We keep getting the same request from builders of small assembly and test machines: an enclosed ball-screw slide, delivered without a motor, that they can bolt in and forget. They'd call off about 1,000 a year in one length. It needs 410 mm of usable stroke, 500 mm/s, 170 N of thrust, and a load of 20 kg lying level or 6 kg upright, centred up to 50 mm above the load face. It should come back to a position within 0.01 mm either way. They fit their own 100 W servo: 3,000 rpm, 0.32 N m rated, 0.95 peak, 8 x 25 mm shaft, 30 mm pilot, four M4 on a 46 mm circle. Upright machines get a motor with a brake.

Their bed plates have two rows of M5 threads, 30 mm apart at 100 mm pitch. The load comes on a flat plate with M5 holes on 74 mm across by 30 mm along, plus two 5 mm dowels 74 mm apart. Keep it all within 660 mm long, 105 wide and 55 high, sensors included, and under 4.5 kg. They want two limit signals and a home signal at 24 V, on one connector. Chips and dust fall from above, but there's no washing down. It gets shipped anywhere from -20 to 60 °C. If the power drops at full speed with 20 kg on, metal mustn't hit metal. Checking the bearings afterwards is fine.

These people compare quotes line by line, so works cost has to stay under about €280. We have our own milling, turning, sawing, flat grinding and bore grinding, and good outside suppliers for castings, sheet metal, mouldings, extrusions, rubber, heat treatment and coatings. We can't grind threads or curved profiles, and I won't buy machines for that at this volume.

# The design

**One turn of the screw**

The motor gives 50 turns a second, so 500 mm/s fixes the lead at 10 mm. A 5 mm lead stops at 250 mm/s. A 20 mm lead halves the thrust. With 10 mm and 85 % efficiency I get 2π x 0.32 x 0.85 / 0.010 = 171 N, just the 170 N asked, so the coupling drives the screw directly.

A 12 mm screw is enough. Its root is about 9.9 mm, and even if I count both bearings as mere pivots 511 mm apart, it whirls at about 4,600 rpm against 3,000. The cost aim decides its grade: rolled C7, not ground. Such a nut can have 0.05 mm of play, which would spoil the repeatability, so I order it with balls graded for 0.01 mm at most.

Upright, 6 kg and about 0.6 kg of carriage pull with 65 N and turn the screw back with 65 x 0.010 / 2π = 0.10 N m. The customer's brake has to hold that.

**Tracks from a plain wheel**

A bought miniature rail under the screw would spare us the grinding. But a 6 mm base, a 16 mm rail and carriage, and 29 mm of nut housing already make 51 mm. A bridge and a cover do not fit in the last 4 mm. The guide must stand beside the screw. A pair of bought rails there would still need a ground base and lining up with each other, so I make the frame itself the rail: a steel U-channel, 60 x 23 x 500 mm, with a block running between its walls.

Balls want curved tracks, which we can't grind. On a flat, a 3.5 mm ball at 4,000 MPa bears about 80 N. A 3.5 x 3.4 mm roller with 2.2 mm of contact bears about 1.7 kN at the same pressure. So each wall and each flank of the block gets one 90 degree vee, 12.3 mm above the base, with crossed rollers between them. A flat wheel reaches both faces of a vee with its rim and side.

The worst moment in normal running comes from braking. Peak torque gives 2π x 0.95 / 0.010 = 597 N on about 26 kg (load, carriage and the inertia of screw, coupling and motor), or 23 m/s². On 20 kg, 77 mm above the screw, that is 35 N m in pitch. About 13 rollers a row carry, every second one in each direction, and the load grows toward the ends. That makes about 130 N m. In roll, 6.5 x 1.7 kN x 0.71 x 44 mm gives about 350 N m.

The rollers recirculate, 36 on each side. Moulded acetal caps turn them round, and a split acetal tube in the block brings them back. The channel is 100Cr6, cut from a drawn section and induction hardened along the vees. The block is 16MnCr5, case-hardened with its threads stopped off. Both vees open slightly at their ends, so that rollers do not meet an edge.

**Holding nut and screw**

Cutting the nut's track into the block would need a thread grinder. I use the stock cylindrical nut, 24 x 40 mm, in a ground seat between a shoulder and a threaded ring. An M3 set screw in its keyway takes the torque: 0.95 N m at 11 mm is about 85 N. The seat nearly fills the block's height, so a ridge above and a keel below leave 2.5 mm of wall at the nut, 2 mm at the ring's thread and 1.4 mm over one grease groove. A shallow trough in the channel's floor keeps 1.5 mm free under the keel.

A matched pair of 8 x 19 x 6 angular-contact bearings holds the motor end without play. Four M2.5 screws at 0.2 N m clamp their outer rings with about 0.2 / (0.2 x 0.0025) x 4 = 1,600 N, against 507 N of driving thrust at peak torque. At the far end a 606 bearing floats in its bore, so the screw may grow. Two dowels at each end of the channel put both bearing seats on the nut's axis.

The motor housing and end plate are milled from 6061. At 1,000 a year they would need their bores machined after casting anyway. The servo's 46 mm circle sits on a separate 10 mm adapter, so another flange changes one small plate. The double-disc coupling passes through the housing's bore, and the 25 mm shaft reaches 8 mm into its hub. A top window gives access to both clamp screws.

Left open, that window would let chips in, and there and through the housing's sides fingers could reach the coupling at 3,000 rpm. A hood closes them all: a U of 1 mm sheet steel, held by two M3 screws, whose legs drop into the window and shut the side openings from inside, 5.7 mm clear of the coupling. Skirts outside the housing would leave a gap 9.5 mm wide from below wherever the bed ends short. The buyer takes the hood off to clamp the motor's shaft, and must put it back before the first run.

**Seven millimetres at each end**

The carriage can move 424 mm between bumpers, 7 mm beyond the stroke at each end. A limit trips after 0.5 mm. Peak torque stops the full load in 0.5² / (2 x 23) = 5.4 mm, which leaves 1.1 mm, or 2 ms, for sensor and drive; I must ask the buyer whether his drive is that fast.

If the power drops, ½ x 26 x 0.5² = 3.3 J goes into a polyurethane bumper 11 mm long. I estimate 3 mm of squeeze and 2.4 kN. That slows the load at 2400 / 26 = 92 m/s² and pitches the guide with 20 x 92 x 0.077 = 142 N m, above its 130, so the rollers may dent their tracks. Metal meets at 4 mm, where the grease nipple reaches the end plate. Housing and end plate have pockets into which the end seals dip. The blow pushes housing or end plate off the channel at a height above all four of its screws. The piece pries about its lower edge, so the upper two take about 2400 x 20.5 x 15.5 / (2 x (15.5² + 3²)) = 1,530 N each, some 300 MPa in an M3; A2-70 screws, which yield at 450 MPa, must be specified.

**A lid that the load straddles**

The load plate is flat and the cover must not move, so the saddle passes under the cover and comes up on both sides as wings. Their tops stand at 48 mm, 3 mm above the cover. The wings need open slots along the sides. Chips from above stay out of the channel; dust from the side meets rubber lips and wipers.

The cover is a 2.5 mm extruded strip with beads inside its edges. Its own weight bends it 0.3 mm over 500 mm, and the saddle runs 2 mm below. Over 40 K it grows 513 x 11.5e-6 x 40 = 0.24 mm more than the steel, so its far screws sit in slots with 0.3 mm each way and are only lightly tightened.

Saddle, cover, sensor rail and slot nuts start as extrusions, because their sections do most of the work. Three slotted optical sensors slide along the rail on the left. No lead moves, and all end in one nine-pin socket. The outputs conduct while the beam is free, so a broken limit lead stops the axis.

**Putting it together, and greasing it**

The dowels go into the channel first. Screw, nut, ring, return guides and motor-end caps go onto the block. The loaded rollers are fed in at the far end in a short loading rail, and the far caps shut them in. The runner then rolls over into the channel. Next come the housing with its bearings, the lock nut and the end plate, then sensors, saddle, coupling, adapter, cover and hood.

With the load plate and the cover off, one nipple greases the nut and both roller circuits. The bed screws are reached then too, with the carriage moved aside.

**Against the brief**

- Stroke 410 mm and 500 mm/s at 3,000 rpm: met.
- Thrust of 170 N: missed by calculation at rated torque. The nut gives 171 N, and the drag of seals and rollers comes off that; how much is to be tested. A shorter lead would cost speed, so I ask the buyer: may the servo go above 0.32 N m while it pushes, or will slightly less thrust do?
- 20 kg level: guide met by calculation, 35 against 130 N m. The thrust bearings' rating is to be confirmed with their supplier.
- 6 kg upright: met in thrust, since it takes 65 N of about 170; holding depends on the customer's brake.
- Repeatability of 0.01 mm either way: to be tested. The nut's play alone can use it up when the direction changes; then it takes a preloaded nut.
- Size: met without the plug, 594 mm over the loosely started motor screws, 93 mm over wing and socket, 48 mm high. That leaves 12 mm of width for the plug, still to be chosen.
- Mass: about 3.95 kg by estimate, to be weighed.
- Motor, bed and load patterns, sensors on one connector: met, with M4 on 46 mm, bed holes 30 by 100 mm, load holes 74 by 30 mm and dowels 74 mm apart.
- Chips and dust from above: met for chips at the coupling. The hood overlaps its window by 9.5 and 4.5 mm at the ends, and leaves gaps of 0.3 mm along the sides and 0.5 mm at the legs' corners, so finer dust can still get in there, and the thrust bearings behind must be ordered with shields. In the side openings, which lie under the housing's walls, the legs leave 1.5 mm at each end and 1 mm below, so small chips thrown from the side can get in too. The cover spans the whole channel; the seals are to be tested.
- Shipping temperature: met for the cover's sliding fit; grease and rubber to be tested.
- Power loss at full speed: to be tested. The margin is 1 mm, and the thrust bearings and the guide's tracks need a check afterwards. To spare the tracks, the bumper's force must come down to 130 x 26 / (20 x 0.077) = 2,200 N.
- Works cost: not costed; prices and machining times must be added up against €280 before release. The rolled screw, stock nut, flat grinding and extrusions serve it.
- Bolt in and forget: not shown. Life and greasing interval have to be worked out from the buyer's duty cycle, and greasing needs the load off.

Some weak spots remain. The side slots stay open, 17.5 mm high, and fingers can reach the turning screw, so I ask the buyer whether his machine guards it. About 8 N at mid-span presses the cover onto the saddle, so it needs a stiffer section. The caps' pick-up fingers are only 0.6 mm thick at the tip and need an endurance run. Grease will not divide evenly between the two sides until the ducts are matched. And the runner must never leave the channel without the loading rail, because nothing else keeps its rollers in.

design.py (build123d, millimetres) builds the pieces and their assembly, and ends with product, the parts list, where each made piece names the folder of its shop programs. Its other words: bodies: what moves as one, the first standing still; joins: how the copies of a body hold; joints: a tree, each at 0 in the pose drawn; flexible: thin and springy; stops: copies that meet at the end of a range; couples: gears, screws, belts and cables; cables: drawn only; order: each copy with the way it comes from, and how far; show: about six seconds of the product at work; stands: false if it is held, hung or bolted down; mounted: what a wall, door or bench holds; part_of: the larger machine; carries: the load of its use; yearly: how many are made in a year; spec: the ratings, loads, sizes and flows of such a product; drives: what moves each axis; tools: tool points with their payload; unit: two parts of one bought reducer or screw. Part 1 of 2:

FILE: design.py
"""LK60 enclosed ball-screw slide: 60 mm steel U-channel, 10 mm lead, 410 mm stroke, for a 40 mm servo.

The slide runs along +y. The origin lies under the channel's motor end.
"""
import math

from build123d import *


PITCH = {2.5: 0.45, 3: 0.5, 4: 0.7, 5: 0.8}  # ISO coarse threads
CLEAR = {2.5: 2.9, 3: 3.4, 5: 5.5}  # clearance holes
RUN_OUT = 2  # pitches drilled below a thread
DRILL_POINT = 118
LEAD_IN = 0.3
BREAK = 0.3  # edges of faces, windows and holes


def both(*points):
    """Each point (x, ...) and its mirror image in x."""
    return [(side * x, *rest) for x, *rest in points for side in (1, -1)]


def on_circle(d, angles, z):
    """Points (x, z) on a circle about an axis at height z."""
    return [(d / 2 * math.cos(math.radians(a)), z + d / 2 * math.sin(math.radians(a))) for a in angles]


# Axis
AXIS_Z = 21
LEAD, STROKE = 10, 410
CARRIAGE_Y = 77

# Channel
CHANNEL_L, CHANNEL_W, CHANNEL_H = 500, 60, 23
DATUM_H, SIDE_STEP = 8.5, 0.5  # the alignment edge, and the step above it
SIDE_X = CHANNEL_W / 2 - SIDE_STEP
WALL_R, FOOT_CHAMFER = 1.5, 1
WALL_X, FLOOR_T, FLOOR_R = 22.4, 6, 1  # inside of the channel
TROUGH_W, TROUGH_DEPTH = 16, 1  # room for the block's keel
WALL_LEAD_IN = 0.5  # lifts the side lips onto the walls
BASE_HOLES = both(*[(15, y) for y in range(50, CHANNEL_L, 100)])  # for M5 cap screws
M5_SINK_D, BASE_SINK = 9.5, 4.5  # the carriage clears a bare head by 1.5, and one on an ISO 7092 washer by 0.5
SIDE_HOLES_Y, SIDE_HOLE_Z, SIDE_THREAD = range(50, CHANNEL_L, 200), 15, 3.6  # M2.5, for the sensor rail
END_SCREW_X, END_SCREW_Z, END_THREAD = 26.5, (3.5, 16), 7  # M3
END_SCREWS = both(*[(END_SCREW_X, z) for z in END_SCREW_Z])
DOWELS, DOWEL_D, DOWEL_L, DOWEL_OUT = both((19, 3.2)), 3, 10, 4  # put both bearing seats on the nut's axis
DOWEL_PRESS_D, DOWEL_SLIP_D, DOWEL_SPARE = DOWEL_D - 0.02, DOWEL_D + 0.02, 1.5  # tight in the channel, free in housing and end plate

# Roller circuits
# Such slides mostly run on balls in form-ground arches. A plain wheel grinds only flats, so these are crossed rollers in 90 degree vees
# In line contact they bear about 16 kN static, 130 N m in pitch and 350 N m in roll.
ROLLER_D, ROLLER_L, ROLLER_CHAMFER, RACE_X, RACE_Z = 3.5, 3.4, 0.3, 22.1, 12.3
ROW_ROLLERS, ROLLER_PITCH, TURN_ROLLERS, TURN_STEP, TURN_LEAN = 15, 3.53, 3, 68, 0.15  # in a turn they lean toward the spool
TURN_R, WAY_W, WAY_REACH = 3.75, 3.8, 2.4  # the way through turns and return tubes: a square on its diagonal, with cut corners
TURN_X, RETURN_X, RETURN_D = RACE_X - TURN_R, RACE_X - 2 * TURN_R, 6.5
CHANNEL_RELIEF, BLOCK_RELIEF = (3.2, 1.2), (2.8, 0.6)  # reach from the row and width of the groove for the wheel's corner; the channel's takes the caps' fingers
CHANNEL_RAMP, BLOCK_RAMP = (4, 8), (3.5, 4)  # length and angle over which each vee opens at both ends: the lead-in for the runner, and the rollers' run-in

# Motor housing and end plate
HEAD_Z0, HEAD_Z1, HEAD_CHAMFER = 0.5, 42.5, 0.5
HOUSING_L, FRONT_T, REAR_T, LEG_T = 59, 10, 15, 10
WINDOW_W = 40
WINDOW_R = 1.5  # the window's corners keep the cutter's radius
ARCH_Z, ARCH_FRONT_R, ARCH_REAR_R, RECESS_R = 33, 5, 3.5, 1
SILL_Z, SILL_R = 10.5, 2.8
WELL_W, WELL_Z, WELL_R = 32, 4.5, 6.5  # room under the coupling
KEY_HOLE_D = 3.5  # lets a key through to the housing's screws
PILOT_D, PILOT_DEPTH, THROAT_D = 30, 4, 28  # pilot of a 40 mm servo flange, H7
SEAT_D, SHOULDER_T, SHOULDER_D = 19, 4.5, 17  # H7 for two 719/8 bearings
END_T = 11
NOTCH_W, NOTCH_DEPTH = 6.5, 4  # room for the heads of the end plate's screws
FAR_SEAT_D = 17  # H7 for a 606 bearing
CATCH_D, CATCH_T = 16, 1.2  # the lip behind which a bumper snaps
POCKET_X0, POCKET_X1, POCKET_Z0, POCKET_Z1 = 11, 22.7, 7.3, 33.7  # room for the end seals when a bumper gives
POCKET_DEPTH, POCKET_R, POCKET_LOBE_X = 4, 2.5, 22.9

# Motor adapter
ADAPTER_W, ADAPTER_H, ADAPTER_T, ADAPTER_CHAMFER = 42, 41, 10, 1
SPIGOT_D, SPIGOT_L = PILOT_D - 0.04, 2
DIAGONALS = (45, 135, 225, 315)
MOTOR_SCREWS = on_circle(46, DIAGONALS, AXIS_Z)  # M4, of a 40 mm servo flange
MOTOR_SCREW_OUT = 10  # the screws are only started
ADAPTER_SCREWS = on_circle(40, (30, 150, 210, 330), AXIS_Z)  # M3
ADAPTER_SINK_D, ADAPTER_SINK, ADAPTER_THREAD = 6, 4.5, 6
MOTOR_FACE_Y = -HOUSING_L - ADAPTER_T

# Cover
COVER_W, COVER_T, LIP_H, LIP_T = 62, 2.5, 4.5, 1.2
COVER_Y0, COVER_Y1, COVER_TOP = -LEG_T, CHANNEL_L + END_T, HEAD_Z1 + COVER_T
BEAD_X, BEAD_R, BEAD_SHORT = 26, 3, 3.5  # beads inside the lips stiffen the span, and end short of housing and end plate
COVER_SLIDE = 0.6  # the far holes are slots: the cover grows 0.3 more than the channel in 50 K
BAND_X, FLUTES, FLUTE_PITCH, FLUTE_W, FLUTE_FLOOR, FLUTE_DEPTH = 12, 5, 2, 1, 0.4, 0.4
COVER_SCREW_IN, COVER_THREAD, COUNTERSINK_D = 4, 6.5, 6.72  # ISO 10642 M3
COVER_SCREWS = both((BAND_X, COVER_Y0 + COVER_SCREW_IN), (BAND_X, COVER_Y1 - COVER_SCREW_IN))
LABEL_L, LABEL_W, LABEL_T, LABEL_R, LABEL_AT = 60, 20, 0.1, 1.5, (-6.5, 33.5)

# Hood over the coupling
HOOD_T, HOOD_R, HOOD_PLAY = 1, 1, 0.3
HOOD_W, HOOD_NECK, HOOD_SLIT = 48, 34, 0.5  # slits free the legs' bends from the tabs that lie on the housing
HOOD_Y0, HOOD_Y1, HOOD_Z0 = 0.5 - HOUSING_L, COVER_Y0 - 0.5, SILL_Z + 1
HOOD_SCREWS = both((BAND_X, FRONT_T / 2 - HOUSING_L))  # M3

# Guide block
BLOCK_L, BLOCK_W, BLOCK_Z0, BLOCK_Z1, BLOCK_CHAMFER = 54, 43, 8, 33, 0.5
FLANK_X = BLOCK_W / 2
RIDGE_W, RIDGE_Z, KEEL_W, KEEL_Z = 16, 35.5, 13, 6.5  # wall round a stock nut
NUT_D, NUT_L, NUT_Y, NUT_CHAMFER, SCREW_BORE = 24, 40, -17, 0.5, 14  # the nut sits in a ground H6 seat, between a shoulder and a threaded ring
KEYWAY_L, KEYWAY_W, KEYWAY_DEPTH, KEY_Y, KEY_SCREW_L = 12, 3, 1.5, -8, 10  # an M3 set screw stands in the nut's keyway
RING_D, RING_PITCH, RING_T, RING_CHAMFER, RING_THREAD, RING_BORE_L = 25, 0.75, 5, 0.5, 11.2, 12.5
RING_Y, RING_PINS, RING_PIN_D, RING_PIN_DEPTH = NUT_Y - RING_T, both((9.75, 0)), 2.5, 3  # holes for a pin spanner
SADDLE_SCREWS, SADDLE_THREAD = both((15, -15), (15, 15)), 7  # M5
CAP_SCREWS, CAP_THREAD = [(17, 23.5), (15, 18)], 5.5  # M2.5
PEGS, PEG_D, PEG_L, PEG_HOLE_D, PEG_HOLE = [(19.2, 18.3), (14, 26.2)], 1.9, 1.5, 2, 2
NIPPLE_AT, NIPPLE_THREAD, NIPPLE_DEPTH = (-10.4, 30.5), 5, 7  # M3
GALLERY_X, GALLERY_W, GALLERY_DEPTH = -NIPPLE_AT[0], 2, 1  # grease ways, shut by the saddle
RISER_Y, RISER_DEPTH, NUT_DUCT_DEPTH, DUCT_D, DUCT_DEPTH = 21, 2.5, 7, 2.5, 18
CROSSING_Y, CROSSING_D, CROSSING_W, CROSSING_RISE = 8, 25, 4, 0.6  # an eccentric groove in the nut's seat joins the two galleries
SEAL_SLOT_Z, SEAL_SLOT_W, SEAL_SLOT_DEPTH = 24, 1.2, 1.5

# Return caps and seals
CAP_T, CAP_X0, CAP_Z1, CAP_R, CAP_DRAFT = 7.5, 11.3, 28.5, 1, 0.6
FINGER_X, FINGER_W, FINGER_Y = 25.1, 0.9, 0.6  # starts behind the rollers' path in the channel's relief, and picks them up along it
SCOOP_W, SCOOP_Y = 3, 3.5  # follows the finger in the channel's vee
CAP_CORES = [(*PEGS[0], 2.6, 2), (*PEGS[1], 2.4, 2), (13.2, 22.2, 1.8, 2), (19.3, 26.6, 2, 2), (13.3, RACE_Z + 2.3, 2, 4.8), (13.3, RACE_Z - 2.3, 2, 4.8)]  # x, z, diameter and floor
GUIDE_R, GUIDE_H, GUIDE_PLAY, GUIDE_GATE = FLANK_X - TURN_X, 6, 0.1, 2  # the spool in each turn, and the cap's opening beside it
TUBE_D, TUBE_L, GREASE_HOLE_D = RETURN_D - GUIDE_PLAY, BLOCK_L - 2 * GUIDE_PLAY, 1.5  # each spool carries one half of a return tube
WIPER_T, WIPER_GAP, PLATE_T, PLATE_R, PLATE_X0, PLATE_CUT = 1, 0.3, 1, 1.5, 11.5, 5.5
SLEEVE_D, SLEEVE_H = 4.5, 0.85  # the caps' sleeves take the screws' force and limit the wiper's squeeze to 15 %
LIP_PRESS, LOBE_PRESS, LOBE_REACH = 0.3, 0.2, 2.3  # the side lips press on the walls, and the wipers' lobes in the vees
WIPER_HOLE_D = SLEEVE_D + 0.2
CAP_END = BLOCK_L / 2 + CAP_T
CARRIAGE_END = CAP_END + SLEEVE_H + PLATE_T
LIP_X, LIP_ROOT_T, LIP_TIP_T = 27.5, 1.6, 0.8  # side seal

# Saddle
SADDLE_W, WING_X, WING_Z0, WING_Z1 = 86, 32, 23.5, 48
SKIRT_X, BRIDGE_X, COVER_GAP, REGISTER, REGISTER_PLAY = 31, 25, 2, 2, 0.05  # the bridge under the cover
BRIDGE_CHAMFER, RIDGE_PLAY = 1, 0.3
BRIDGE_Z = HEAD_Z1 - COVER_GAP
SADDLE_SINK = 5.2  # M5 counterbores under the cover
LOAD_X, LOAD_THREAD, LOAD_DOWEL_D, LOAD_DOWEL_DEPTH = 37, 10, 5, 8  # M5, and dowel holes H7
LOAD_SCREWS = both((LOAD_X, -15), (LOAD_X, 15))
FLAG_NOTCH_W, FLAG_NOTCH_Z = 15, 26
FLAG_SCREWS_Y, FLAG_THREAD = (-4, 4), 6  # M3

# Ball screw and its bearings
SCREW_D, BALL_CIRCLE_D, TRACK_D, THREAD_Y0, THREAD_Y1 = 12, 12.4, 2.5, 5, 495
JOURNAL_D, COLLAR_D, DRIVE_D, FAR_JOURNAL_D, FAR_COLLAR_D = 8, 11.5, 6, 6, 9
BEARING_W, SPACER_T, LOCK_NUT_T = 6, 1, 8
PAIR_Y0 = SHOULDER_T - REAR_T
PAIR_Y1 = PAIR_Y0 + 2 * BEARING_W
LOCK_NUT_Y = PAIR_Y0 - SPACER_T - LOCK_NUT_T
LOCK_NUT_AF, LOCK_PITCH, SET_SCREW_AT = 14, 1, 2.5
LOCK_NUT_LAND, LOCK_NUT_BEVEL = 13.6, 30
FAR_BEARING_Y, SCREW_END_Y = CHANNEL_L + 3, CHANNEL_L + 10.5
CLIP_T, CLIP_GROOVE_D, CLIP_GROOVE_W = 0.7, 5.7, 0.8  # DIN 471 6 x 0.7
RETAINER_X, RETAINER_Z, RETAINER_CUT = 10.8, 15.3, 4.3  # half width, half height and corner: it passes between the return caps
RETAINER_BORE, RETAINER_Y, RETAINER_THREAD = SEAT_D + 0.05, 5, 6
RETAINER_GAP = 0.7  # it stands clear of the housing, so that it still clamps a pair that is 0.5 under its width
RETAINER_SCREWS = on_circle(26, (55, 125, 235, 305), AXIS_Z)  # M2.5 button heads, at 0.2 N m: 1.6 kN on the outer rings
BUMPER_D, BUMPER_T, BUMPER_DRAFT, BUMPER_BORE, BARB, BARB_L = 20, 11, 0.3, 13, 0.45, 1  # 95 Shore A: 20 kg at full speed squeeze it 3, and metal meets at 4
BUMPER_SPIGOT_L = CATCH_T + BARB_L
TRAVEL = (RETAINER_Y + BUMPER_T - RING_Y - CARRIAGE_Y, CHANNEL_L - BUMPER_T - BLOCK_L / 2 - CARRIAGE_Y)
MIDDLE = sum(TRAVEL) / 2

# Double-disc coupling
COUPLING_D, COUPLING_L, COUPLING_Y, HUB_L, DISC_GAP = 26, 32, -20, 10.5, 2
MOTOR_SHAFT_D, CLAMP_R, CLAMP_Y, CLAMP_SEAT, SLIT_W = 8, 8.5, 5, 3, 1  # for the 8 x 25 shaft of a 100 W servo
JAW_L, CROSS_SLIT_W, CROSS_SLIT_X = 8.6, 0.6, 3
DISC_BOLT_R, BOLT_HOLE_D, SLIT_END_D = 9.5, 4.5, 2

# Sensor kit, on the far side of the channel
LIMIT_MARGIN = 0.5  # a limit trips this far outside the stroke
RAIL_Y0, RAIL_Y1, RAIL_T, RAIL_WALL, RAIL_Z0, RAIL_Z1 = 10, 490, 6.5, 1.3, 1.2, 20.5
SLOT_MOUTH, SLOT_W, SLOT_T = 5.2, 8.4, 2.3
CABLE_D, CABLE_Z, CABLE_GROOVES_Z, CABLE_GROOVE = 2.6, 2, (4, 8.1), 2.8
GROOVE_MOUTH, GROOVE_LIP = 2.3, 0.5  # a lead is pressed in past the lips
RAIL_X = -SIDE_X - RAIL_T
SLOT_NUT_L, SLOT_NUT_W, SLOT_NUT_T, TONGUE_W, TONGUE_H, EAR_PITCH = 26, 8, 2, 4.8, 1, 18
EAR_L, EAR_H, EAR_T = 24, 6, 2.5
SENSOR_OUT, SENSOR_W, SENSOR_Z0, SENSOR_Z1, FORK_GAP, FORK_DEPTH = 13.4, 6, 12, 22, 5, 6
FLAG_W, FLAG_T, FLAG_R, FLAG_X0, FLAG_Z0 = 14.5, 1.5, 1, 33, 17.5
BLADE_X = -RAIL_X + SENSOR_OUT / 2
LIMIT_OUT = (STROKE + FLAG_W) / 2 + LIMIT_MARGIN
SENSORS_Y = (CARRIAGE_Y + MIDDLE - LIMIT_OUT, CARRIAGE_Y, CARRIAGE_Y + MIDDLE + LIMIT_OUT)  # limit, home, limit
SOCKET_Y, SOCKET_W, SOCKET_OUT, SOCKET_Z0, SOCKET_H = 125, 11.8, 14, 10, 6.2

MIN_Z = (Align.CENTER, Align.CENTER, Align.MIN)
MAX_Z = (Align.CENTER, Align.CENTER, Align.MAX)
UP, DOWN, AHEAD, BACK, RIGHT, LEFT = (0, 0, 1), (0, 0, -1), (0, 1, 0), (0, -1, 0), (1, 0, 0), (-1, 0, 0)


def section(y):
    """The plane across the slide at y; sketches on it are drawn in x and z."""
    return Plane.XZ.offset(-y)


def facing(way, *points):
    """Places whose z points the given way."""
    return [Plane(origin=point, z_dir=way).location for point in points]


def at_y(y, points):
    return [(x, y, z) for x, z in points]


def mirrored(half):
    """A closed outline from its right half."""
    return [*half, *[(-x, z) for x, z in reversed(half)]]


def turned(profile, axis=Axis.Z):
    """A solid of revolution from (radius, place along the axis)."""
    with BuildPart() as body:
        with BuildSketch(Plane.XZ if axis == Axis.Z else Plane.XY):
            Polygon(*profile, align=None)
        revolve(axis=axis)
    return body.part


def point_of(d):
    return d / 2 / math.tan(math.radians(DRILL_POINT / 2))


def drilled(d, depth):
    """What a twist drill takes away below z = 0."""
    return turned([(0, 0), (0, -depth - point_of(d)), (d / 2, -depth), (d / 2, 0)])


def reamed(d, depth):
    """A dowel's blind hole below z = 0, with its mouth broken."""
    return turned([(0, 0), (0, -depth - point_of(d)), (d / 2, -depth), (d / 2, -BREAK), (d / 2 + BREAK, 0)])


def tapped(d, thread, depth=None):
    """What spot drill, drill and tap take away below z = 0."""
    core, depth = d - PITCH[d], depth or thread + RUN_OUT * PITCH[d]
    return turned([(0, 0), (0, -depth - point_of(core)), (core / 2, -depth), (core / 2, -thread), (d / 2, -thread), (d / 2, -BREAK), (d / 2 + BREAK, 0)])


def bored(*steps):
    """A stepped bore below z = 0 from (diameter, depth), with a lead-in."""
    profile, z = [(0, 0), (steps[0][0] / 2 + LEAD_IN, 0)], -LEAD_IN
    for d, depth in steps:
        profile += [(d / 2, z), (d / 2, -depth)]
        z = -depth
    return turned([*profile, (0, z)][::-1])


def raceways(length, outward, relief, ramp):
    """The room of both loaded rows, about y = 0. outward is 1 where the vees point away from the middle (channel), -1 where they point to it (block)."""
    (reach, width), (ramp_l, angle) = relief, ramp
    with BuildPart() as room:
        with BuildSketch(section(0)):
            with Locations((RACE_X, RACE_Z)):
                Rectangle(ROLLER_D, ROLLER_D, rotation=45)
                Rectangle(2 * reach, width)
        extrude(amount=length / 2, dir=AHEAD)
        with BuildSketch(Plane(Pos(RACE_X, length / 2 - ramp_l, RACE_Z) * Rot(0, 0, -outward * angle) * Rot(-90, 0, 0))):
            Rectangle(ROLLER_D, ROLLER_D, rotation=45)
        extrude(amount=ramp_l + 1)
        mirror(about=Plane.XZ)
        mirror(about=Plane.YZ)
    return room.part


def seal_pockets():
    """In x and z: what the end seals and the caps' fingers dip into."""
    with BuildSketch() as pockets:
        with Locations(((POCKET_X0 + POCKET_X1) / 2, (POCKET_Z0 + POCKET_Z1) / 2)):
            RectangleRounded(POCKET_X1 - POCKET_X0, POCKET_Z1 - POCKET_Z0, POCKET_R)
        with Locations((POCKET_LOBE_X - POCKET_R, RACE_Z)):
            SlotCenterToCenter(2 * POCKET_R, 2 * POCKET_R)
        mirror(about=Plane.YZ)
    return pockets.sketch


# ---------------------------------------------------------------- frame

def make_channel():
    with BuildPart() as channel:
        with BuildSketch(section(0)) as profile:
            Polygon(*mirrored([(CHANNEL_W / 2 - FOOT_CHAMFER, 0), (CHANNEL_W / 2, FOOT_CHAMFER), (CHANNEL_W / 2, DATUM_H), (SIDE_X, DATUM_H),
                               (SIDE_X, CHANNEL_H), (WALL_X, CHANNEL_H), (WALL_X, FLOOR_T)]), align=None)
            fillet([v for v in profile.vertices().group_by(Axis.Y)[-1] if abs(v.X) > WALL_X + 1], WALL_R)
            fillet(profile.vertices().filter_by_position(Axis.Y, FLOOR_T - 0.1, FLOOR_T + 0.1), FLOOR_R)
            with Locations((0, FLOOR_T)):
                Rectangle(TROUGH_W, 2 * TROUGH_DEPTH, mode=Mode.SUBTRACT)
        extrude(amount=CHANNEL_L, dir=AHEAD)
        with Locations((0, CHANNEL_L / 2, 0)):
            add(raceways(CHANNEL_L, 1, CHANNEL_RELIEF, CHANNEL_RAMP), mode=Mode.SUBTRACT)
        with BuildSketch(Plane.YZ):  # lead-in on the walls' tops
            with Locations((0, CHANNEL_H), (CHANNEL_L, CHANNEL_H)):
                RegularPolygon(WALL_LEAD_IN, 4)
        extrude(amount=SIDE_X, both=True, mode=Mode.SUBTRACT)
        with Locations(*[(x, y, FLOOR_T) for x, y in BASE_HOLES]):
            Cylinder(M5_SINK_D / 2, BASE_SINK, align=MAX_Z, mode=Mode.SUBTRACT)
            Cylinder(CLEAR[5] / 2, FLOOR_T, align=MAX_Z, mode=Mode.SUBTRACT)
        for way in (RIGHT, LEFT):
            with Locations(*facing(way, *[(way[0] * SIDE_X, y, SIDE_HOLE_Z) for y in SIDE_HOLES_Y])):
                add(tapped(2.5, SIDE_THREAD), mode=Mode.SUBTRACT)
        for way, y in ((BACK, 0), (AHEAD, CHANNEL_L)):
            with Locations(*facing(way, *at_y(y, END_SCREWS))):
                add(tapped(3, END_THREAD), mode=Mode.SUBTRACT)
            with Locations(*facing(way, *at_y(y, DOWELS))):
                add(reamed(DOWEL_PRESS_D, DOWEL_L - DOWEL_OUT + DOWEL_SPARE), mode=Mode.SUBTRACT)
    return channel.part


HEAD_OUTLINE = mirrored([(SIDE_X - HEAD_CHAMFER, HEAD_Z0), (SIDE_X, HEAD_Z0 + HEAD_CHAMFER), (SIDE_X, HEAD_Z1 - HEAD_CHAMFER), (SIDE_X - HEAD_CHAMFER, HEAD_Z1)])
WINDOW_Y0, WINDOW_Y1 = FRONT_T - HOUSING_L, -REAR_T


def screw_recess():
    """The room in the housing's right side for the screws' heads, with a blend to the leg."""
    with BuildSketch() as arch:
        Polygon((WINDOW_Y0, -ARCH_Z), (-LEG_T, -ARCH_Z), (-LEG_T, ARCH_Z), (WINDOW_Y0, ARCH_Z), align=None)
        front, rear = arch.vertices().group_by(Axis.Y)[-1].sort_by(Axis.X)
        fillet(front, ARCH_FRONT_R)
        fillet(arch.vertices().sort_by_distance(rear)[0], ARCH_REAR_R)
    with BuildPart() as recess:
        with BuildSketch(Plane.YZ.offset(WINDOW_W / 2)):
            add(arch.sketch)
        extrude(amount=SIDE_X - WINDOW_W / 2)
        fillet(recess.edges().group_by(Axis.X)[0], RECESS_R)
        with BuildSketch(Plane.YZ.offset(WINDOW_W / 2)):  # along the window the corner is sharp
            add(arch.sketch)
            split(bisect_by=Plane.YZ.offset(WINDOW_Y1), keep=Keep.BOTTOM)
        extrude(amount=SIDE_X - WINDOW_W / 2)
    return recess.part


def make_motor_housing():
    middle, length = (WINDOW_Y0 + WINDOW_Y1) / 2, WINDOW_Y1 - WINDOW_Y0
    with BuildPart() as housing:
        with BuildSketch(section(0)):
            Polygon(*HEAD_OUTLINE, align=None)
        extrude(amount=HOUSING_L, dir=BACK)
        chamfer(housing.faces().filter_by(Axis.Y).edges(), BREAK)
        with BuildSketch(Plane.XY.offset(HEAD_Z1)):  # top window
            with Locations((0, middle)):
                RectangleRounded(WINDOW_W, length, WINDOW_R)
        extrude(amount=ARCH_Z - ARCH_FRONT_R - HEAD_Z1, mode=Mode.SUBTRACT)
        chamfer(housing.faces().sort_by(Axis.Z)[-1].inner_wires()[0].edges(), BREAK)
        with BuildSketch(Plane.XY.offset(WELL_Z)):  # well under the coupling
            with Locations((0, middle)):
                RectangleRounded(WELL_W, length, WELL_R)
        extrude(amount=ARCH_Z - WELL_Z, mode=Mode.SUBTRACT)
        with BuildSketch(Plane.YZ) as window:  # side windows
            Polygon((WINDOW_Y0, SILL_Z), (WINDOW_Y1, SILL_Z), (WINDOW_Y1, ARCH_Z), (WINDOW_Y0, ARCH_Z), align=None)
            fillet(window.vertices().group_by(Axis.Y)[-1].sort_by(Axis.X)[0], ARCH_FRONT_R)
            fillet(window.vertices().group_by(Axis.Y)[0], SILL_R)
        extrude(amount=SIDE_X, both=True, mode=Mode.SUBTRACT)
        add(screw_recess(), mode=Mode.SUBTRACT)
        mirror(screw_recess(), about=Plane.YZ, mode=Mode.SUBTRACT)
        rims = housing.edges().filter_by(lambda edge: abs(edge.center().X) > SIDE_X - 0.01 and edge.center().Z < ARCH_Z + 0.1)
        chamfer(rims.filter_by_position(Axis.Y, WINDOW_Y0 - 0.1, 0.1 - LEG_T), BREAK)
        with BuildSketch(section(0)):
            add(seal_pockets())
        extrude(amount=POCKET_DEPTH, dir=BACK, mode=Mode.SUBTRACT)
        with Locations(*facing(BACK, (0, -HOUSING_L, AXIS_Z))):
            add(bored((PILOT_D, PILOT_DEPTH), (THROAT_D, FRONT_T)), mode=Mode.SUBTRACT)
        with Locations(*facing(BACK, *at_y(-HOUSING_L, ADAPTER_SCREWS))):
            add(tapped(3, ADAPTER_THREAD), mode=Mode.SUBTRACT)
        with Locations(*facing(BACK, *at_y(-HOUSING_L, END_SCREWS))):
            add(bored((KEY_HOLE_D, FRONT_T)), mode=Mode.SUBTRACT)
        with Locations(*facing(AHEAD, (0, 0, AXIS_Z))):
            add(bored((SEAT_D, -PAIR_Y0), (SHOULDER_D, REAR_T)), mode=Mode.SUBTRACT)
        with Locations(*facing(AHEAD, *at_y(0, RETAINER_SCREWS))):
            add(tapped(2.5, RETAINER_THREAD), mode=Mode.SUBTRACT)
        with Locations(*facing(AHEAD, *at_y(0, END_SCREWS))):
            add(bored((CLEAR[3], LEG_T)), mode=Mode.SUBTRACT)
        with Locations(*facing(AHEAD, *at_y(0, DOWELS))):
            add(reamed(DOWEL_SLIP_D, DOWEL_OUT + DOWEL_SPARE), mode=Mode.SUBTRACT)
        with Locations(*[(x, y, HEAD_Z1) for x, y in (*COVER_SCREWS[:2], *HOOD_SCREWS)]):
            add(tapped(3, COVER_THREAD), mode=Mode.SUBTRACT)
    return housing.part


def make_motor_adapter():
    """Its origin lies on the axis, in the motor face."""
    with BuildPart() as adapter:
        with BuildSketch(section(0)) as plate:
            Rectangle(ADAPTER_W, ADAPTER_H)
            chamfer(plate.vertices(), ADAPTER_CHAMFER)
        extrude(amount=ADAPTER_T, dir=AHEAD)
        chamfer(adapter.edges().group_by(Axis.Y)[0], BREAK)
        with Locations(*facing(AHEAD, (0, ADAPTER_T, 0))):
            Cylinder(SPIGOT_D / 2, SPIGOT_L, align=MIN_Z)
        chamfer(adapter.edges().group_by(Axis.Y)[-1], LEAD_IN)
        with Locations(*facing(BACK, (0, 0, 0))):
            add(bored((PILOT_D, PILOT_DEPTH), (THROAT_D, ADAPTER_T + SPIGOT_L)), mode=Mode.SUBTRACT)
        with Locations(*facing(BACK, *[(x, 0, z - AXIS_Z) for x, z in MOTOR_SCREWS])):
            Hole(4 / 2)
        with Locations(*facing(BACK, *[(x, 0, z - AXIS_Z) for x, z in ADAPTER_SCREWS])):
            CounterBoreHole(CLEAR[3] / 2, ADAPTER_SINK_D / 2, ADAPTER_SINK)
    return adapter.part


def make_end_plate():
    """Its origin lies on the floor, in the face that meets the channel."""
    with BuildPart() as plate:
        with BuildSketch(section(0)):
            Polygon(*HEAD_OUTLINE, align=None)
        extrude(amount=END_T, dir=AHEAD)
        chamfer(plate.faces().filter_by(Axis.Y).edges(), BREAK)
        with BuildSketch(section(END_T)):  # notches for the screw heads; the lower ones open the corners
            for x, z in END_SCREWS:
                with Locations((x + math.copysign(NOTCH_W / 2, x), z)):
                    SlotCenterToCenter(NOTCH_W, NOTCH_W)
            with Locations(*both((END_SCREW_X + NOTCH_W / 2, END_SCREW_Z[0] - NOTCH_W / 2))):
                Rectangle(2 * NOTCH_W, NOTCH_W)
        extrude(amount=NOTCH_DEPTH, dir=BACK, mode=Mode.SUBTRACT)
        with Locations(*facing(BACK, (0, 0, AXIS_Z))):
            add(bored((CATCH_D, END_T)), mode=Mode.SUBTRACT)
        with Locations(*facing(AHEAD, (0, END_T, AXIS_Z))):
            add(bored((FAR_SEAT_D, END_T - CATCH_T)), mode=Mode.SUBTRACT)
        with BuildSketch(section(0)):
            add(seal_pockets())
        extrude(amount=POCKET_DEPTH, dir=AHEAD, mode=Mode.SUBTRACT)
        with Locations(*facing(BACK, *at_y(0, END_SCREWS))):
            add(bored((CLEAR[3], END_T)), mode=Mode.SUBTRACT)
        with Locations(*facing(BACK, *at_y(0, DOWELS))):
            add(reamed(DOWEL_SLIP_D, DOWEL_OUT + DOWEL_SPARE), mode=Mode.SUBTRACT)
        with Locations(*[(x, y - CHANNEL_L, HEAD_Z1) for x, y in COVER_SCREWS[2:]]):
            add(tapped(3, COVER_THREAD), mode=Mode.SUBTRACT)
    return plate.part


def cover_outline():
    half = [(BEAD_X, HEAD_Z1), (BEAD_X, COVER_TOP - LIP_H), (COVER_W / 2, COVER_TOP - LIP_H), (COVER_W / 2, COVER_TOP)]
    for k in range(FLUTES):
        x = BAND_X + ((FLUTES - 1) / 2 - k) * FLUTE_PITCH
        half += [(x + FLUTE_W / 2, COVER_TOP), (x + FLUTE_FLOOR / 2, COVER_TOP - FLUTE_DEPTH), (x - FLUTE_FLOOR / 2, COVER_TOP - FLUTE_DEPTH), (x - FLUTE_W / 2, COVER_TOP)]
    return mirrored(half)


def make_cover():
    with BuildPart() as cover:
        with BuildSketch(section(COVER_Y0)):
            Polygon(*cover_outline(), align=None)
        extrude(amount=COVER_Y1 - COVER_Y0, dir=AHEAD)
        with BuildSketch(Plane.XY.offset(HEAD_Z1)):  # seats between the lips
            for y, length in ((COVER_Y0, LEG_T), (COVER_Y1, END_T)):
                with Locations((0, y)):
                    RectangleRounded(COVER_W - 2 * LIP_T, 2 * (length + BEAD_SHORT), BEAD_R)
        extrude(amount=-LIP_H, mode=Mode.SUBTRACT)
        with Locations(*[(x, y, COVER_TOP) for x, y in COVER_SCREWS[:2]]):
            CounterSinkHole(CLEAR[3] / 2, COUNTERSINK_D / 2, COVER_T, counter_sink_angle=90)
        for width, depth, taper in ((CLEAR[3], COVER_T, 0), (COUNTERSINK_D, (COUNTERSINK_D - CLEAR[3]) / 2, 45)):  # countersunk slots
            with BuildSketch(Plane.XY.offset(COVER_TOP)):
                with Locations(*COVER_SCREWS[2:]):
                    SlotCenterToCenter(COVER_SLIDE, width, rotation=90)
            extrude(amount=-depth, taper=taper, mode=Mode.SUBTRACT)
    return cover.part


def make_hood():
    """A U of sheet that drops into the housing's top window; its legs shut the side windows from inside."""
    middle, legs = (WINDOW_Y0 + WINDOW_Y1) / 2, WINDOW_Y1 - WINDOW_Y0 - 2 * WINDOW_R
    outside = WINDOW_W / 2 - HOOD_PLAY
    inside = outside - HOOD_T
    with BuildPart() as hood:
        with BuildSketch(section(middle)) as profile:
            Polygon(*mirrored([(inside, HEAD_Z1), (inside, HOOD_Z0), (outside, HOOD_Z0), (outside, HEAD_Z1 + HOOD_T)]), align=None)
            fillet(profile.vertices().group_by(Axis.Y)[-2], HOOD_R)
            fillet(profile.vertices().group_by(Axis.Y)[-1], HOOD_R + HOOD_T)
        extrude(amount=legs / 2, both=True)
        with BuildSketch(Plane.XY.offset(HEAD_Z1)):  # tabs
            with Locations((0, (HOOD_Y0 + HOOD_Y1) / 2)):
                RectangleRounded(HOOD_W, HOOD_Y1 - HOOD_Y0, HOOD_R)
            with Locations(*both((HOOD_W / 2, middle))):
                Rectangle(HOOD_W - HOOD_NECK, legs + 2 * HOOD_SLIT, mode=Mode.SUBTRACT)
        extrude(amount=HOOD_T)
        with Locations(*[(x, y, HEAD_Z1 + HOOD_T) for x, y in HOOD_SCREWS]):
            Hole(CLEAR[3] / 2)
    return hood.part


def make_label():
    with BuildPart() as label:
        with BuildSketch():
            RectangleRounded(LABEL_W, LABEL_L, LABEL_R)
        extrude(amount=LABEL_T)
    return label.part


RETAINER_OUTLINE = mirrored([(RETAINER_X - RETAINER_CUT, -RETAINER_Z), (RETAINER_X, RETAINER_CUT - RETAINER_Z), (RETAINER_X, RETAINER_Z - RETAINER_CUT), (RETAINER_X - RETAINER_CUT, RETAINER_Z)])


def make_bearing_retainer():
    """Along z from the housing's face. It is centred on the outer ring that stands out of the housing, and clamps both."""
    with BuildPart() as retainer:
        with BuildSketch(Plane.XY.offset(RETAINER_GAP)):
            Polygon(*RETAINER_OUTLINE, align=None)
        extrude(amount=RETAINER_Y - RETAINER_GAP)
        with Locations(*facing(DOWN, (0, 0, RETAINER_GAP))):
            add(bored((RETAINER_BORE, PAIR_Y1 - RETAINER_GAP), (SHOULDER_D, RETAINER_Y - CATCH_T - RETAINER_GAP)), mode=Mode.SUBTRACT)
        with Locations((0, 0, RETAINER_Y)):
            add(bored((CATCH_D, RETAINER_Y)), mode=Mode.SUBTRACT)
        with Locations(*[(x, z - AXIS_Z, RETAINER_Y) for x, z in RETAINER_SCREWS]):
            Hole(CLEAR[2.5] / 2)
    return retainer.part


def make_bumper():
    """Along z from its seating face; the barb on its spigot snaps behind a lip. Its bore leaves room to bulge round the screw."""
    neck, bore, room = CATCH_D / 2, BUMPER_BORE / 2, SCREW_BORE / 2
    with BuildPart() as bumper:
        add(turned([(bore, -BUMPER_SPIGOT_L), (neck - LEAD_IN, -BUMPER_SPIGOT_L), (neck + BARB, -CATCH_T - 0.25), (neck + BARB, -CATCH_T), (neck, -CATCH_T), (neck, 0),
                    (BUMPER_D / 2, 0), (BUMPER_D / 2 - BUMPER_DRAFT, BUMPER_T), (room + BUMPER_DRAFT / 2, BUMPER_T), (room, 1), (bore, 0)]))
        fillet(bumper.edges().group_by(Axis.Z)[-1], 0.5)
    return bumper.part


# ---------------------------------------------------------------- spindle

def make_spacer():
    with BuildPart() as spacer:
        Cylinder(COLLAR_D / 2, SPACER_T, align=MIN_Z)
        Hole(JOURNAL_D / 2 + 0.05)
    return spacer.part


def make_lock_nut():
    """M8 x 1, along z; the set screw's hole points to +y."""
    land, bevel = LOCK_NUT_LAND / 2, 2 * math.tan(math.radians(LOCK_NUT_BEVEL))
    with BuildPart() as nut:
        with BuildSketch():
            RegularPolygon(LOCK_NUT_AF / 2, 6, major_radius=False)
        extrude(amount=LOCK_NUT_T)
        add(turned([(0, 0), (land, 0), (land + 2, bevel), (land + 2, LOCK_NUT_T - bevel), (land, LOCK_NUT_T), (0, LOCK_NUT_T)]), mode=Mode.INTERSECT)
        Hole(JOURNAL_D / 2)
        with Locations(*facing(AHEAD, (0, 0, SET_SCREW_AT))):
            Cylinder(3 / 2, LOCK_NUT_AF, align=MIN_Z, mode=Mode.SUBTRACT)
    return nut.part


def make_ball_screw():
    """Rolled 12 x 10, C7, bought with its ends machined; z is the slide's y."""
    drive_end, clip, c = COUPLING_Y - HUB_L, FAR_BEARING_Y + BEARING_W, LEAD_IN
    with BuildPart() as track:
        with BuildLine() as helix:
            Helix(LEAD, LEAD, BALL_CIRCLE_D / 2)
        with BuildSketch(Plane.XZ):
            with Locations((BALL_CIRCLE_D / 2, 0)):
                Circle(TRACK_D / 2)
        sweep(path=helix.line, is_frenet=True)
    with BuildPart() as screw:
        with Locations((0, 0, THREAD_Y0)):
            Cylinder(SCREW_D / 2, THREAD_Y1 - THREAD_Y0, align=MIN_Z, rotation=(0, 0, 90))
        with Locations(*[(0, 0, z) for z in range(THREAD_Y0 - LEAD // 2, THREAD_Y1, LEAD)]):
            add(track.part, mode=Mode.SUBTRACT)
        add(turned([(0, drive_end), (DRIVE_D / 2 - c, drive_end), (DRIVE_D / 2, drive_end + c), (DRIVE_D / 2, COUPLING_Y), (JOURNAL_D / 2 - c, COUPLING_Y),
                    (JOURNAL_D / 2, COUPLING_Y + c), (JOURNAL_D / 2, PAIR_Y1), (COLLAR_D / 2, PAIR_Y1), (COLLAR_D / 2, THREAD_Y0), (0, THREAD_Y0)]))
        add(turned([(0, THREAD_Y1), (FAR_COLLAR_D / 2, THREAD_Y1), (FAR_COLLAR_D / 2, FAR_BEARING_Y), (FAR_JOURNAL_D / 2, FAR_BEARING_Y), (FAR_JOURNAL_D / 2, clip),
                    (CLIP_GROOVE_D / 2, clip), (CLIP_GROOVE_D / 2, clip + CLIP_GROOVE_W), (FAR_JOURNAL_D / 2, clip + CLIP_GROOVE_W),
                    (FAR_JOURNAL_D / 2, SCREW_END_Y - c), (FAR_JOURNAL_D / 2 - c, SCREW_END_Y), (0, SCREW_END_Y)]))
    return screw.part


def make_ball_nut():
    """The screw's own cylindrical nut, with its ball return in the wall and a wiper sunk in each end; the keyway lies toward +x."""
    with BuildPart() as nut:
        Cylinder(NUT_D / 2 - 0.01, NUT_L, align=MIN_Z)
        chamfer(nut.edges().filter_by(GeomType.CIRCLE), NUT_CHAMFER)
        with BuildSketch(Plane.YZ.offset(NUT_D / 2)):
            with Locations((0, KEY_Y - NUT_Y)):
                SlotOverall(KEYWAY_L, KEYWAY_W, rotation=90)
        extrude(amount=-KEYWAY_DEPTH, mode=Mode.SUBTRACT)
        with BuildSketch(Plane.XY.offset(-NUT_Y)):  # grease groove and hole
            Circle(NUT_D / 2)
            Circle(NUT_D / 2 - 0.5, mode=Mode.SUBTRACT)
        extrude(amount=1.5, both=True, mode=Mode.SUBTRACT)
        with Locations(*facing(BACK, (0, 0, -NUT_Y))):
            Cylinder(1, NUT_D, align=MIN_Z, mode=Mode.SUBTRACT)
        Hole(SCREW_D / 2 + 0.05)
    return nut.part


def make_nut_ring():
    """M25 x 0.75, along z from the face that meets the bumper."""
    with BuildPart() as ring:
        Cylinder(RING_D / 2, RING_T, align=MIN_Z)
        chamfer(ring.edges().filter_by(GeomType.CIRCLE), RING_CHAMFER)
        Hole(SCREW_BORE / 2)
        with Locations(*facing(DOWN, *[(x, y, 0) for x, y in RING_PINS])):
            add(drilled(RING_PIN_D, RING_PIN_DEPTH), mode=Mode.SUBTRACT)
    return ring.part


def make_inner_ring(bore, shoulder):
    with BuildPart() as ring:
        Cylinder(shoulder / 2, BEARING_W, align=MIN_Z)
        Hole(bore / 2)
    return ring.part


def make_outer_ring(outside, shoulder, angular=False):
    """With its balls, cage and shields as one. An angular contact ring takes thrust on its wide face, at z = 0."""
    inner, wide, sunk = shoulder / 2 + 0.05, outside / 2 - 1.3, 0.3
    rim = wide + 0.5 * angular
    with BuildPart() as ring:
        add(turned([(inner, sunk), (wide, sunk), (wide, 0), (outside / 2, 0), (outside / 2, BEARING_W), (rim, BEARING_W), (rim, BEARING_W - sunk), (inner, BEARING_W - sunk)]))
        chamfer(ring.edges().filter_by(GeomType.CIRCLE).group_by(SortBy.RADIUS)[-1], 0.2)
    return ring.part


def make_circlip():
    inner, lug, back, gap, wide, eye = CLIP_GROOVE_D / 2, 2.7, 1.3, 1.5, 2.4, 1.2
    across = (gap + wide) / 2
    with BuildPart() as ring:
        with BuildSketch() as flat:
            with Locations((0, 0.2 * back)):
                Circle(inner + 0.8 * back)
            with Locations(*both((across, -0.6 * inner))):
                Rectangle(wide, inner + lug, align=(Align.CENTER, Align.MAX))
            Circle(inner + lug, mode=Mode.INTERSECT)
            Circle(inner, mode=Mode.SUBTRACT)
            Rectangle(gap, inner + 2 * lug, align=(Align.CENTER, Align.MAX), mode=Mode.SUBTRACT)
            fillet(flat.vertices(), 0.15 * back)
            with Locations(*both((across, -math.sqrt((inner + lug - eye) ** 2 - across**2)))):
                Circle(eye / 2, mode=Mode.SUBTRACT)
        extrude(amount=CLIP_T)
    return ring.part


CLAMP_SCREWS = [(-CLAMP_R, y, CLAMP_SEAT) for y in (-CLAMP_Y, CLAMP_Y - COUPLING_L)]


def make_coupling():
    """Two slit clamp hubs, two disc packs and a middle ring; the origin lies on the axis, at the screw's end."""
    middle = COUPLING_L - 2 * (HUB_L + DISC_GAP)
    with BuildPart() as coupling:
        for y, length, bore in ((0, HUB_L, DRIVE_D), (-HUB_L - DISC_GAP, middle, 12), (HUB_L - COUPLING_L, HUB_L, MOTOR_SHAFT_D)):
            add(turned([(bore / 2, y), (bore / 2, y - length), (COUPLING_D / 2 - LEAD_IN, y - length), (COUPLING_D / 2, y - length + LEAD_IN),
                        (COUPLING_D / 2, y - LEAD_IN), (COUPLING_D / 2 - LEAD_IN, y)], Axis.Y))
        for y in (-HUB_L - DISC_GAP / 2, HUB_L + DISC_GAP / 2 - COUPLING_L):
            with BuildSketch(section(y)):  # disc pack
                Circle(COUPLING_D / 2 - 0.5)
                Circle(6, mode=Mode.SUBTRACT)
            extrude(amount=0.25, both=True)
            with BuildSketch(section(y)):  # its bolts and washers
                with PolarLocations(DISC_BOLT_R, 4):
                    Circle(2.5)
            extrude(amount=DISC_GAP / 2, both=True)
        with Locations((0, -JAW_L / 2, 0), (0, JAW_L / 2 - COUPLING_L, 0)):  # clamp slits
            Box(COUPLING_D, JAW_L, SLIT_W, align=(Align.MAX, Align.CENTER, Align.CENTER), mode=Mode.SUBTRACT)
        for y, way in ((0, BACK), (-COUPLING_L, AHEAD)):
            with BuildSketch(section(y)):
                with PolarLocations(DISC_BOLT_R, 2, 90):  # holes over the discs' bolts
                    Circle(BOLT_HOLE_D / 2)
                Rectangle(CLAMP_R, SLIT_W, align=(Align.MIN, Align.CENTER))  # the slit runs on past the bore, to a relief hole
                with Locations((CLAMP_R, 0)):
                    Circle(SLIT_END_D / 2)
            extrude(amount=JAW_L, dir=way, mode=Mode.SUBTRACT)
        with Locations((-CROSS_SLIT_X, -JAW_L, 0), (-CROSS_SLIT_X, JAW_L - COUPLING_L, 0)):  # cross slits free the jaws from the flanges
            Box(COUPLING_D, CROSS_SLIT_W, COUPLING_D, align=(Align.MAX, Align.CENTER, Align.CENTER), mode=Mode.SUBTRACT)
        with Locations(*CLAMP_SCREWS):
            Cylinder(5 / 2, COUPLING_D, align=MIN_Z, mode=Mode.SUBTRACT)
            Cylinder(CLEAR[2.5] / 2, CLAMP_SEAT, align=MAX_Z, mode=Mode.SUBTRACT)
            Cylinder(2.5 / 2, COUPLING_D, align=MAX_Z, mode=Mode.SUBTRACT)
    return coupling.part


# ---------------------------------------------------------------- carriage: origins lie on the floor, under the carriage's middle

def make_guide_block():
    with BuildPart() as block:
        with BuildSketch(section(0)) as profile:
            with Locations((0, (BLOCK_Z0 + BLOCK_Z1) / 2)):
                Rectangle(BLOCK_W, BLOCK_Z1 - BLOCK_Z0)
            chamfer(profile.vertices(), BLOCK_CHAMFER)
            with Locations((0, AXIS_Z)):
                Rectangle(RIDGE_W, RIDGE_Z - AXIS_Z, align=(Align.CENTER, Align.MIN))
                Rectangle(KEEL_W, AXIS_Z - KEEL_Z, align=(Align.CENTER, Align.MAX))
            with Locations(*both((FLANK_X, SEAL_SLOT_Z))):
                Rectangle(2 * SEAL_SLOT_DEPTH, SEAL_SLOT_W, mode=Mode.SUBTRACT)
        extrude(amount=BLOCK_L / 2, both=True)
        add(raceways(BLOCK_L, -1, BLOCK_RELIEF, BLOCK_RAMP), mode=Mode.SUBTRACT)
        with Locations(*facing(BACK, (0, -BLOCK_L / 2, AXIS_Z))):
            add(bored((RING_D, RING_THREAD), (RING_D - RING_PITCH, RING_BORE_L), (NUT_D, BLOCK_L / 2 + NUT_Y + NUT_L), (SCREW_BORE, BLOCK_L)), mode=Mode.SUBTRACT)
        with Locations(*facing(RIGHT, (FLANK_X, KEY_Y, AXIS_Z))):
            add(bored((3, KEY_SCREW_L + 1)), mode=Mode.SUBTRACT)
        for way in (BACK, AHEAD):
            end = way[1] * BLOCK_L / 2
            with Locations(*facing(way, *both((RETURN_X, end, RACE_Z)))):
                add(bored((RETURN_D, BLOCK_L / 2)), mode=Mode.SUBTRACT)
            with Locations(*facing(way, *at_y(end, both(*CAP_SCREWS)))):
                add(tapped(2.5, CAP_THREAD), mode=Mode.SUBTRACT)
            with Locations(*facing(way, *at_y(end, both(*PEGS)))):
                add(reamed(PEG_HOLE_D, PEG_HOLE), mode=Mode.SUBTRACT)
        with Locations(*[(x, y, BLOCK_Z1) for x, y in SADDLE_SCREWS]):
            add(tapped(5, SADDLE_THREAD), mode=Mode.SUBTRACT)
        # Grease rises from the nipple to the left gallery, and crosses over the nut to the right one. Each feeds a return tube and the nut's own groove.
        with Locations(*facing(AHEAD, *at_y(BLOCK_L / 2, [NIPPLE_AT]))):
            add(tapped(3, NIPPLE_THREAD, NIPPLE_DEPTH), mode=Mode.SUBTRACT)
        with Locations((-GALLERY_X, RISER_Y, BLOCK_Z1)):
            add(drilled(GALLERY_W, RISER_DEPTH), mode=Mode.SUBTRACT)
        with BuildSketch(Plane.XY.offset(BLOCK_Z1)):
            with Locations((-GALLERY_X, RISER_Y / 2)):
                SlotCenterToCenter(RISER_Y, GALLERY_W, rotation=90)
            with Locations((GALLERY_X, CROSSING_Y / 2)):
                SlotCenterToCenter(CROSSING_Y, GALLERY_W, rotation=90)
            with Locations(*both(((GALLERY_X + RETURN_X) / 2, 0))):
                SlotCenterToCenter(RETURN_X - GALLERY_X, GALLERY_W)
        extrude(amount=-GALLERY_DEPTH, mode=Mode.SUBTRACT)
        with Locations(*facing(AHEAD, (0, CROSSING_Y, AXIS_Z + CROSSING_RISE))):
            Cylinder(CROSSING_D / 2, CROSSING_W, mode=Mode.SUBTRACT)
        with Locations(*both((GALLERY_X, 0, BLOCK_Z1), (GALLERY_X, CROSSING_Y, BLOCK_Z1))):
            add(drilled(GALLERY_W, NUT_DUCT_DEPTH), mode=Mode.SUBTRACT)
        with Locations(*both((RETURN_X, 0, BLOCK_Z1))):
            add(drilled(DUCT_D, DUCT_DEPTH), mode=Mode.SUBTRACT)
    return block.part


def roller_way():
    """Its section, about the rollers' centres."""
    with BuildSketch() as way:
        Rectangle(WAY_W, WAY_W, rotation=45)
        Rectangle(2 * WAY_REACH, 2 * WAY_REACH, mode=Mode.INTERSECT)
    return way.sketch

def half_turn(radius, height, mode):
    """Half a turn about z, toward +y, of a core with the rollers' way added to it or taken from it."""
    with BuildPart() as turn:
        with BuildSketch(Plane.XZ):
            Rectangle(radius, height, align=(Align.MIN, Align.CENTER))
            if mode == Mode.ADD:
                Rectangle(TURN_R, 2 * WAY_REACH, align=(Align.MIN, Align.CENTER))
            with Locations((TURN_R, 0)):
                add(roller_way(), mode=mode)
        revolve(axis=Axis.Z, revolution_arc=180)
    return turn.part


def make_return_guide():
    """A spool on the upper half of a return tube, which plugs into the block; the guide from the other end brings the lower half."""
    with BuildPart() as guide:
        add(half_turn(GUIDE_R, GUIDE_H, Mode.SUBTRACT))
        with BuildSketch(section(0)):
            with Locations((-TURN_R, 0)):
                Circle(TUBE_D / 2)
                add(roller_way(), mode=Mode.SUBTRACT)
                Rectangle(TUBE_D, TUBE_D, align=(Align.CENTER, Align.MAX), mode=Mode.SUBTRACT)
        extrude(amount=TUBE_L, dir=BACK)
        with Locations((-TURN_R, -BLOCK_L / 2, 0)):
            Hole(GREASE_HOLE_D / 2)
    return guide.part


def make_return_cap_right():
    """y = 0 is the face that lies on the block."""
    pocket_h, scoop = GUIDE_H + 2 * GUIDE_PLAY, SCOOP_W / math.sqrt(2)
    with BuildPart() as cap:
        with BuildSketch(section(CAP_T)):
            with Locations(((CAP_X0 + FLANK_X) / 2, (BLOCK_Z0 + CAP_Z1) / 2)):
                RectangleRounded(FLANK_X - CAP_X0, CAP_Z1 - BLOCK_Z0, CAP_R)
        extrude(amount=CAP_T, taper=CAP_DRAFT)
        with BuildSketch(section(CAP_T)):  # scoop
            Polygon((TURN_X, RACE_Z - scoop), (RACE_X, RACE_Z - scoop), (RACE_X + scoop, RACE_Z), (RACE_X, RACE_Z + scoop), (TURN_X, RACE_Z + scoop), align=None)
        extrude(amount=CAP_T - SCOOP_Y, taper=CAP_DRAFT)
        with BuildSketch(section(CAP_T)):  # finger
            with Locations(((RACE_X + FINGER_X) / 2, RACE_Z)):
                Rectangle(FINGER_X - RACE_X, FINGER_W)
        extrude(amount=CAP_T - FINGER_Y, taper=CAP_DRAFT)
        with Locations((TURN_X, 0, RACE_Z)):
            add(half_turn(GUIDE_R + GUIDE_PLAY, pocket_h, Mode.ADD), mode=Mode.SUBTRACT)
            Box(TURN_R, GUIDE_GATE, pocket_h, align=(Align.MIN, Align.MIN, Align.CENTER), mode=Mode.SUBTRACT)
        with BuildSketch(section(0)):  # slot for the side seal
            with Locations((FLANK_X, SEAL_SLOT_Z)):
                Rectangle(2 * SEAL_SLOT_DEPTH + 0.2, SEAL_SLOT_W + 0.2)
        extrude(amount=-CAP_T, taper=CAP_DRAFT, mode=Mode.SUBTRACT)
        with Locations(*facing(AHEAD, *at_y(CAP_T, CAP_SCREWS))):
            Cylinder(SLEEVE_D / 2, SLEEVE_H, align=MIN_Z)
            Hole(CLEAR[2.5] / 2)
        for x, z, d, floor in CAP_CORES:
            with BuildSketch(section(CAP_T)):
                with Locations((x, z)):
                    Circle(d / 2)
            extrude(amount=CAP_T - floor, taper=CAP_DRAFT, mode=Mode.SUBTRACT)
        with Locations(*facing(BACK, *at_y(0, PEGS))):
            Cylinder(PEG_D / 2, PEG_L, align=MIN_Z)
        chamfer(cap.edges().group_by(Axis.Y)[0], LEAD_IN)
    return cap.part


def make_return_cap_left():
    with BuildPart() as cap:
        add(make_return_cap_right())
        mirror(about=Plane.YZ, mode=Mode.REPLACE)
    return cap.part


def seal_face(outer, hole):
    """Outline and holes that a cap's wiper and plate share, in the slide's x and z; the cut corner lets a grease gun reach the nipple."""
    with BuildSketch() as face:
        Polygon((PLATE_X0, BLOCK_Z0), (outer, BLOCK_Z0), (outer, BLOCK_Z1), (PLATE_X0 + PLATE_CUT, BLOCK_Z1), (PLATE_X0, BLOCK_Z1 - PLATE_CUT), align=None)
        fillet(face.vertices(), PLATE_R)
        with Locations(*CAP_SCREWS):
            Circle(hole / 2, mode=Mode.SUBTRACT)
    return face.sketch


def make_end_wiper():
    """Its lobe wipes a vee; it clears the wall, and the heads of the mounting screws."""
    lobe = ROLLER_D + 2 * LOBE_PRESS
    with BuildPart() as wiper:
        with BuildSketch():
            add(seal_face(WALL_X - WIPER_GAP, WIPER_HOLE_D))
            with Locations((RACE_X, RACE_Z)):
                Rectangle(lobe, lobe, rotation=45)
            split(bisect_by=Plane.YZ.offset(RACE_X + LOBE_REACH), keep=Keep.BOTTOM)
        extrude(amount=WIPER_T)
    return wiper.part


def make_seal_plate():
    with BuildPart() as plate:
        extrude(seal_face(FLANK_X, CLEAR[2.5]), amount=PLATE_T)
    return plate.part


def side_seal_outline():
    foot, low, high, lip = FLANK_X - SEAL_SLOT_DEPTH, SEAL_SLOT_Z - SEAL_SLOT_W / 2, SEAL_SLOT_Z + SEAL_SLOT_W / 2, CHANNEL_H - LIP_PRESS
    return [(foot, low), (LIP_X - 2, low), (LIP_X - 0.5, lip), (LIP_X, lip), (LIP_X, lip + LIP_TIP_T), (FLANK_X + 2, low + LIP_ROOT_T),
            (FLANK_X, low + LIP_ROOT_T), (FLANK_X, high), (foot, high)]


def make_side_seal():
    with BuildPart() as seal:
        with BuildSketch(section(0)):
            Polygon(*side_seal_outline(), align=None)
        extrude(amount=CAP_END, both=True)
    return seal.part


def saddle_outline(stock=0):
    """The saddle's section; the extrusion has stock on the seat, the register and the wings' tops."""
    seat, under, relief = FLANK_X + REGISTER_PLAY - stock, BLOCK_Z1 - REGISTER, COVER_TOP - LIP_H - COVER_GAP
    groove = RIDGE_W / 2 + RIDGE_PLAY
    return mirrored([(groove, RIDGE_Z + RIDGE_PLAY), (groove, BLOCK_Z1 - stock), (seat, BLOCK_Z1 - stock), (seat, under), (SKIRT_X, under), (SKIRT_X, WING_Z0),
                     (SADDLE_W / 2, WING_Z0), (SADDLE_W / 2, WING_Z1 + stock), (WING_X, WING_Z1 + stock), (WING_X, relief), (BRIDGE_X, relief), (BRIDGE_X, BRIDGE_Z)])


def make_saddle():
    with BuildPart() as saddle:
        with BuildSketch(section(0)):
            Polygon(*saddle_outline(), align=None)
        extrude(amount=BLOCK_L / 2, both=True)
        chamfer(saddle.edges().group_by(Axis.Z)[-1], BREAK)
        chamfer(saddle.edges().filter_by(Axis.X).filter_by_position(Axis.Z, BRIDGE_Z - 0.1, BRIDGE_Z + 0.1), BRIDGE_CHAMFER)
        with Locations((0, 0, FLAG_NOTCH_Z)):
            Box(SADDLE_W, FLAG_NOTCH_W, FLAG_NOTCH_Z - WING_Z0, align=MAX_Z, mode=Mode.SUBTRACT)
        with Locations(*[(x, y, BRIDGE_Z) for x, y in SADDLE_SCREWS]):
            CounterBoreHole(CLEAR[5] / 2, M5_SINK_D / 2, SADDLE_SINK)
        with Locations(*[(x, y, WING_Z1) for x, y in LOAD_SCREWS]):
            add(tapped(5, LOAD_THREAD), mode=Mode.SUBTRACT)
        with Locations(*both((LOAD_X, 0, WING_Z1))):
            add(reamed(LOAD_DOWEL_D, LOAD_DOWEL_DEPTH), mode=Mode.SUBTRACT)
        with Locations(*facing(DOWN, *both(*[(LOAD_X, y, FLAG_NOTCH_Z) for y in FLAG_SCREWS_Y]))):
            add(tapped(3, FLAG_THREAD), mode=Mode.SUBTRACT)
    return saddle.part


def circuit():
    """Places in the carriage of the right side's rollers, each crossed to the last: loaded row, far turn, return row, motor-end turn."""
    row = [Pos(TURN_R, (k - (ROW_ROLLERS - 1) / 2) * ROLLER_PITCH, 0) for k in range(ROW_ROLLERS)]
    turn = [Pos(0, BLOCK_L / 2, 0) * Rot(0, 0, 90 + (k - (TURN_ROLLERS - 1) / 2) * TURN_STEP) * Pos(TURN_R - TURN_LEAN, 0, 0) for k in range(TURN_ROLLERS)]
    return [Pos(TURN_X, 0, RACE_Z) * Rot(0, 0, half) * place * Rot(0, 45 if k % 2 else -45, 0) for half in (0, 180) for k, place in enumerate(row + turn)]


def make_grease_nipple():
    """M3, 4 across flats; the thread points to -z."""
    with BuildPart() as nipple:
        with BuildSketch():
            RegularPolygon(4 / 2, 6, major_radius=False)
        extrude(amount=3)
        add(turned([(0, -4), (1.5, -4), (1.5, 0), (1.3, 3), (1.3, 4.4), (1.9, 5.2), (1.9, 5.8), (1.1, 7), (0, 7)]))
        with Locations((0, 0, -4)):
            Cylinder(0.6, 10, align=MIN_Z, mode=Mode.SUBTRACT)
    return nipple.part
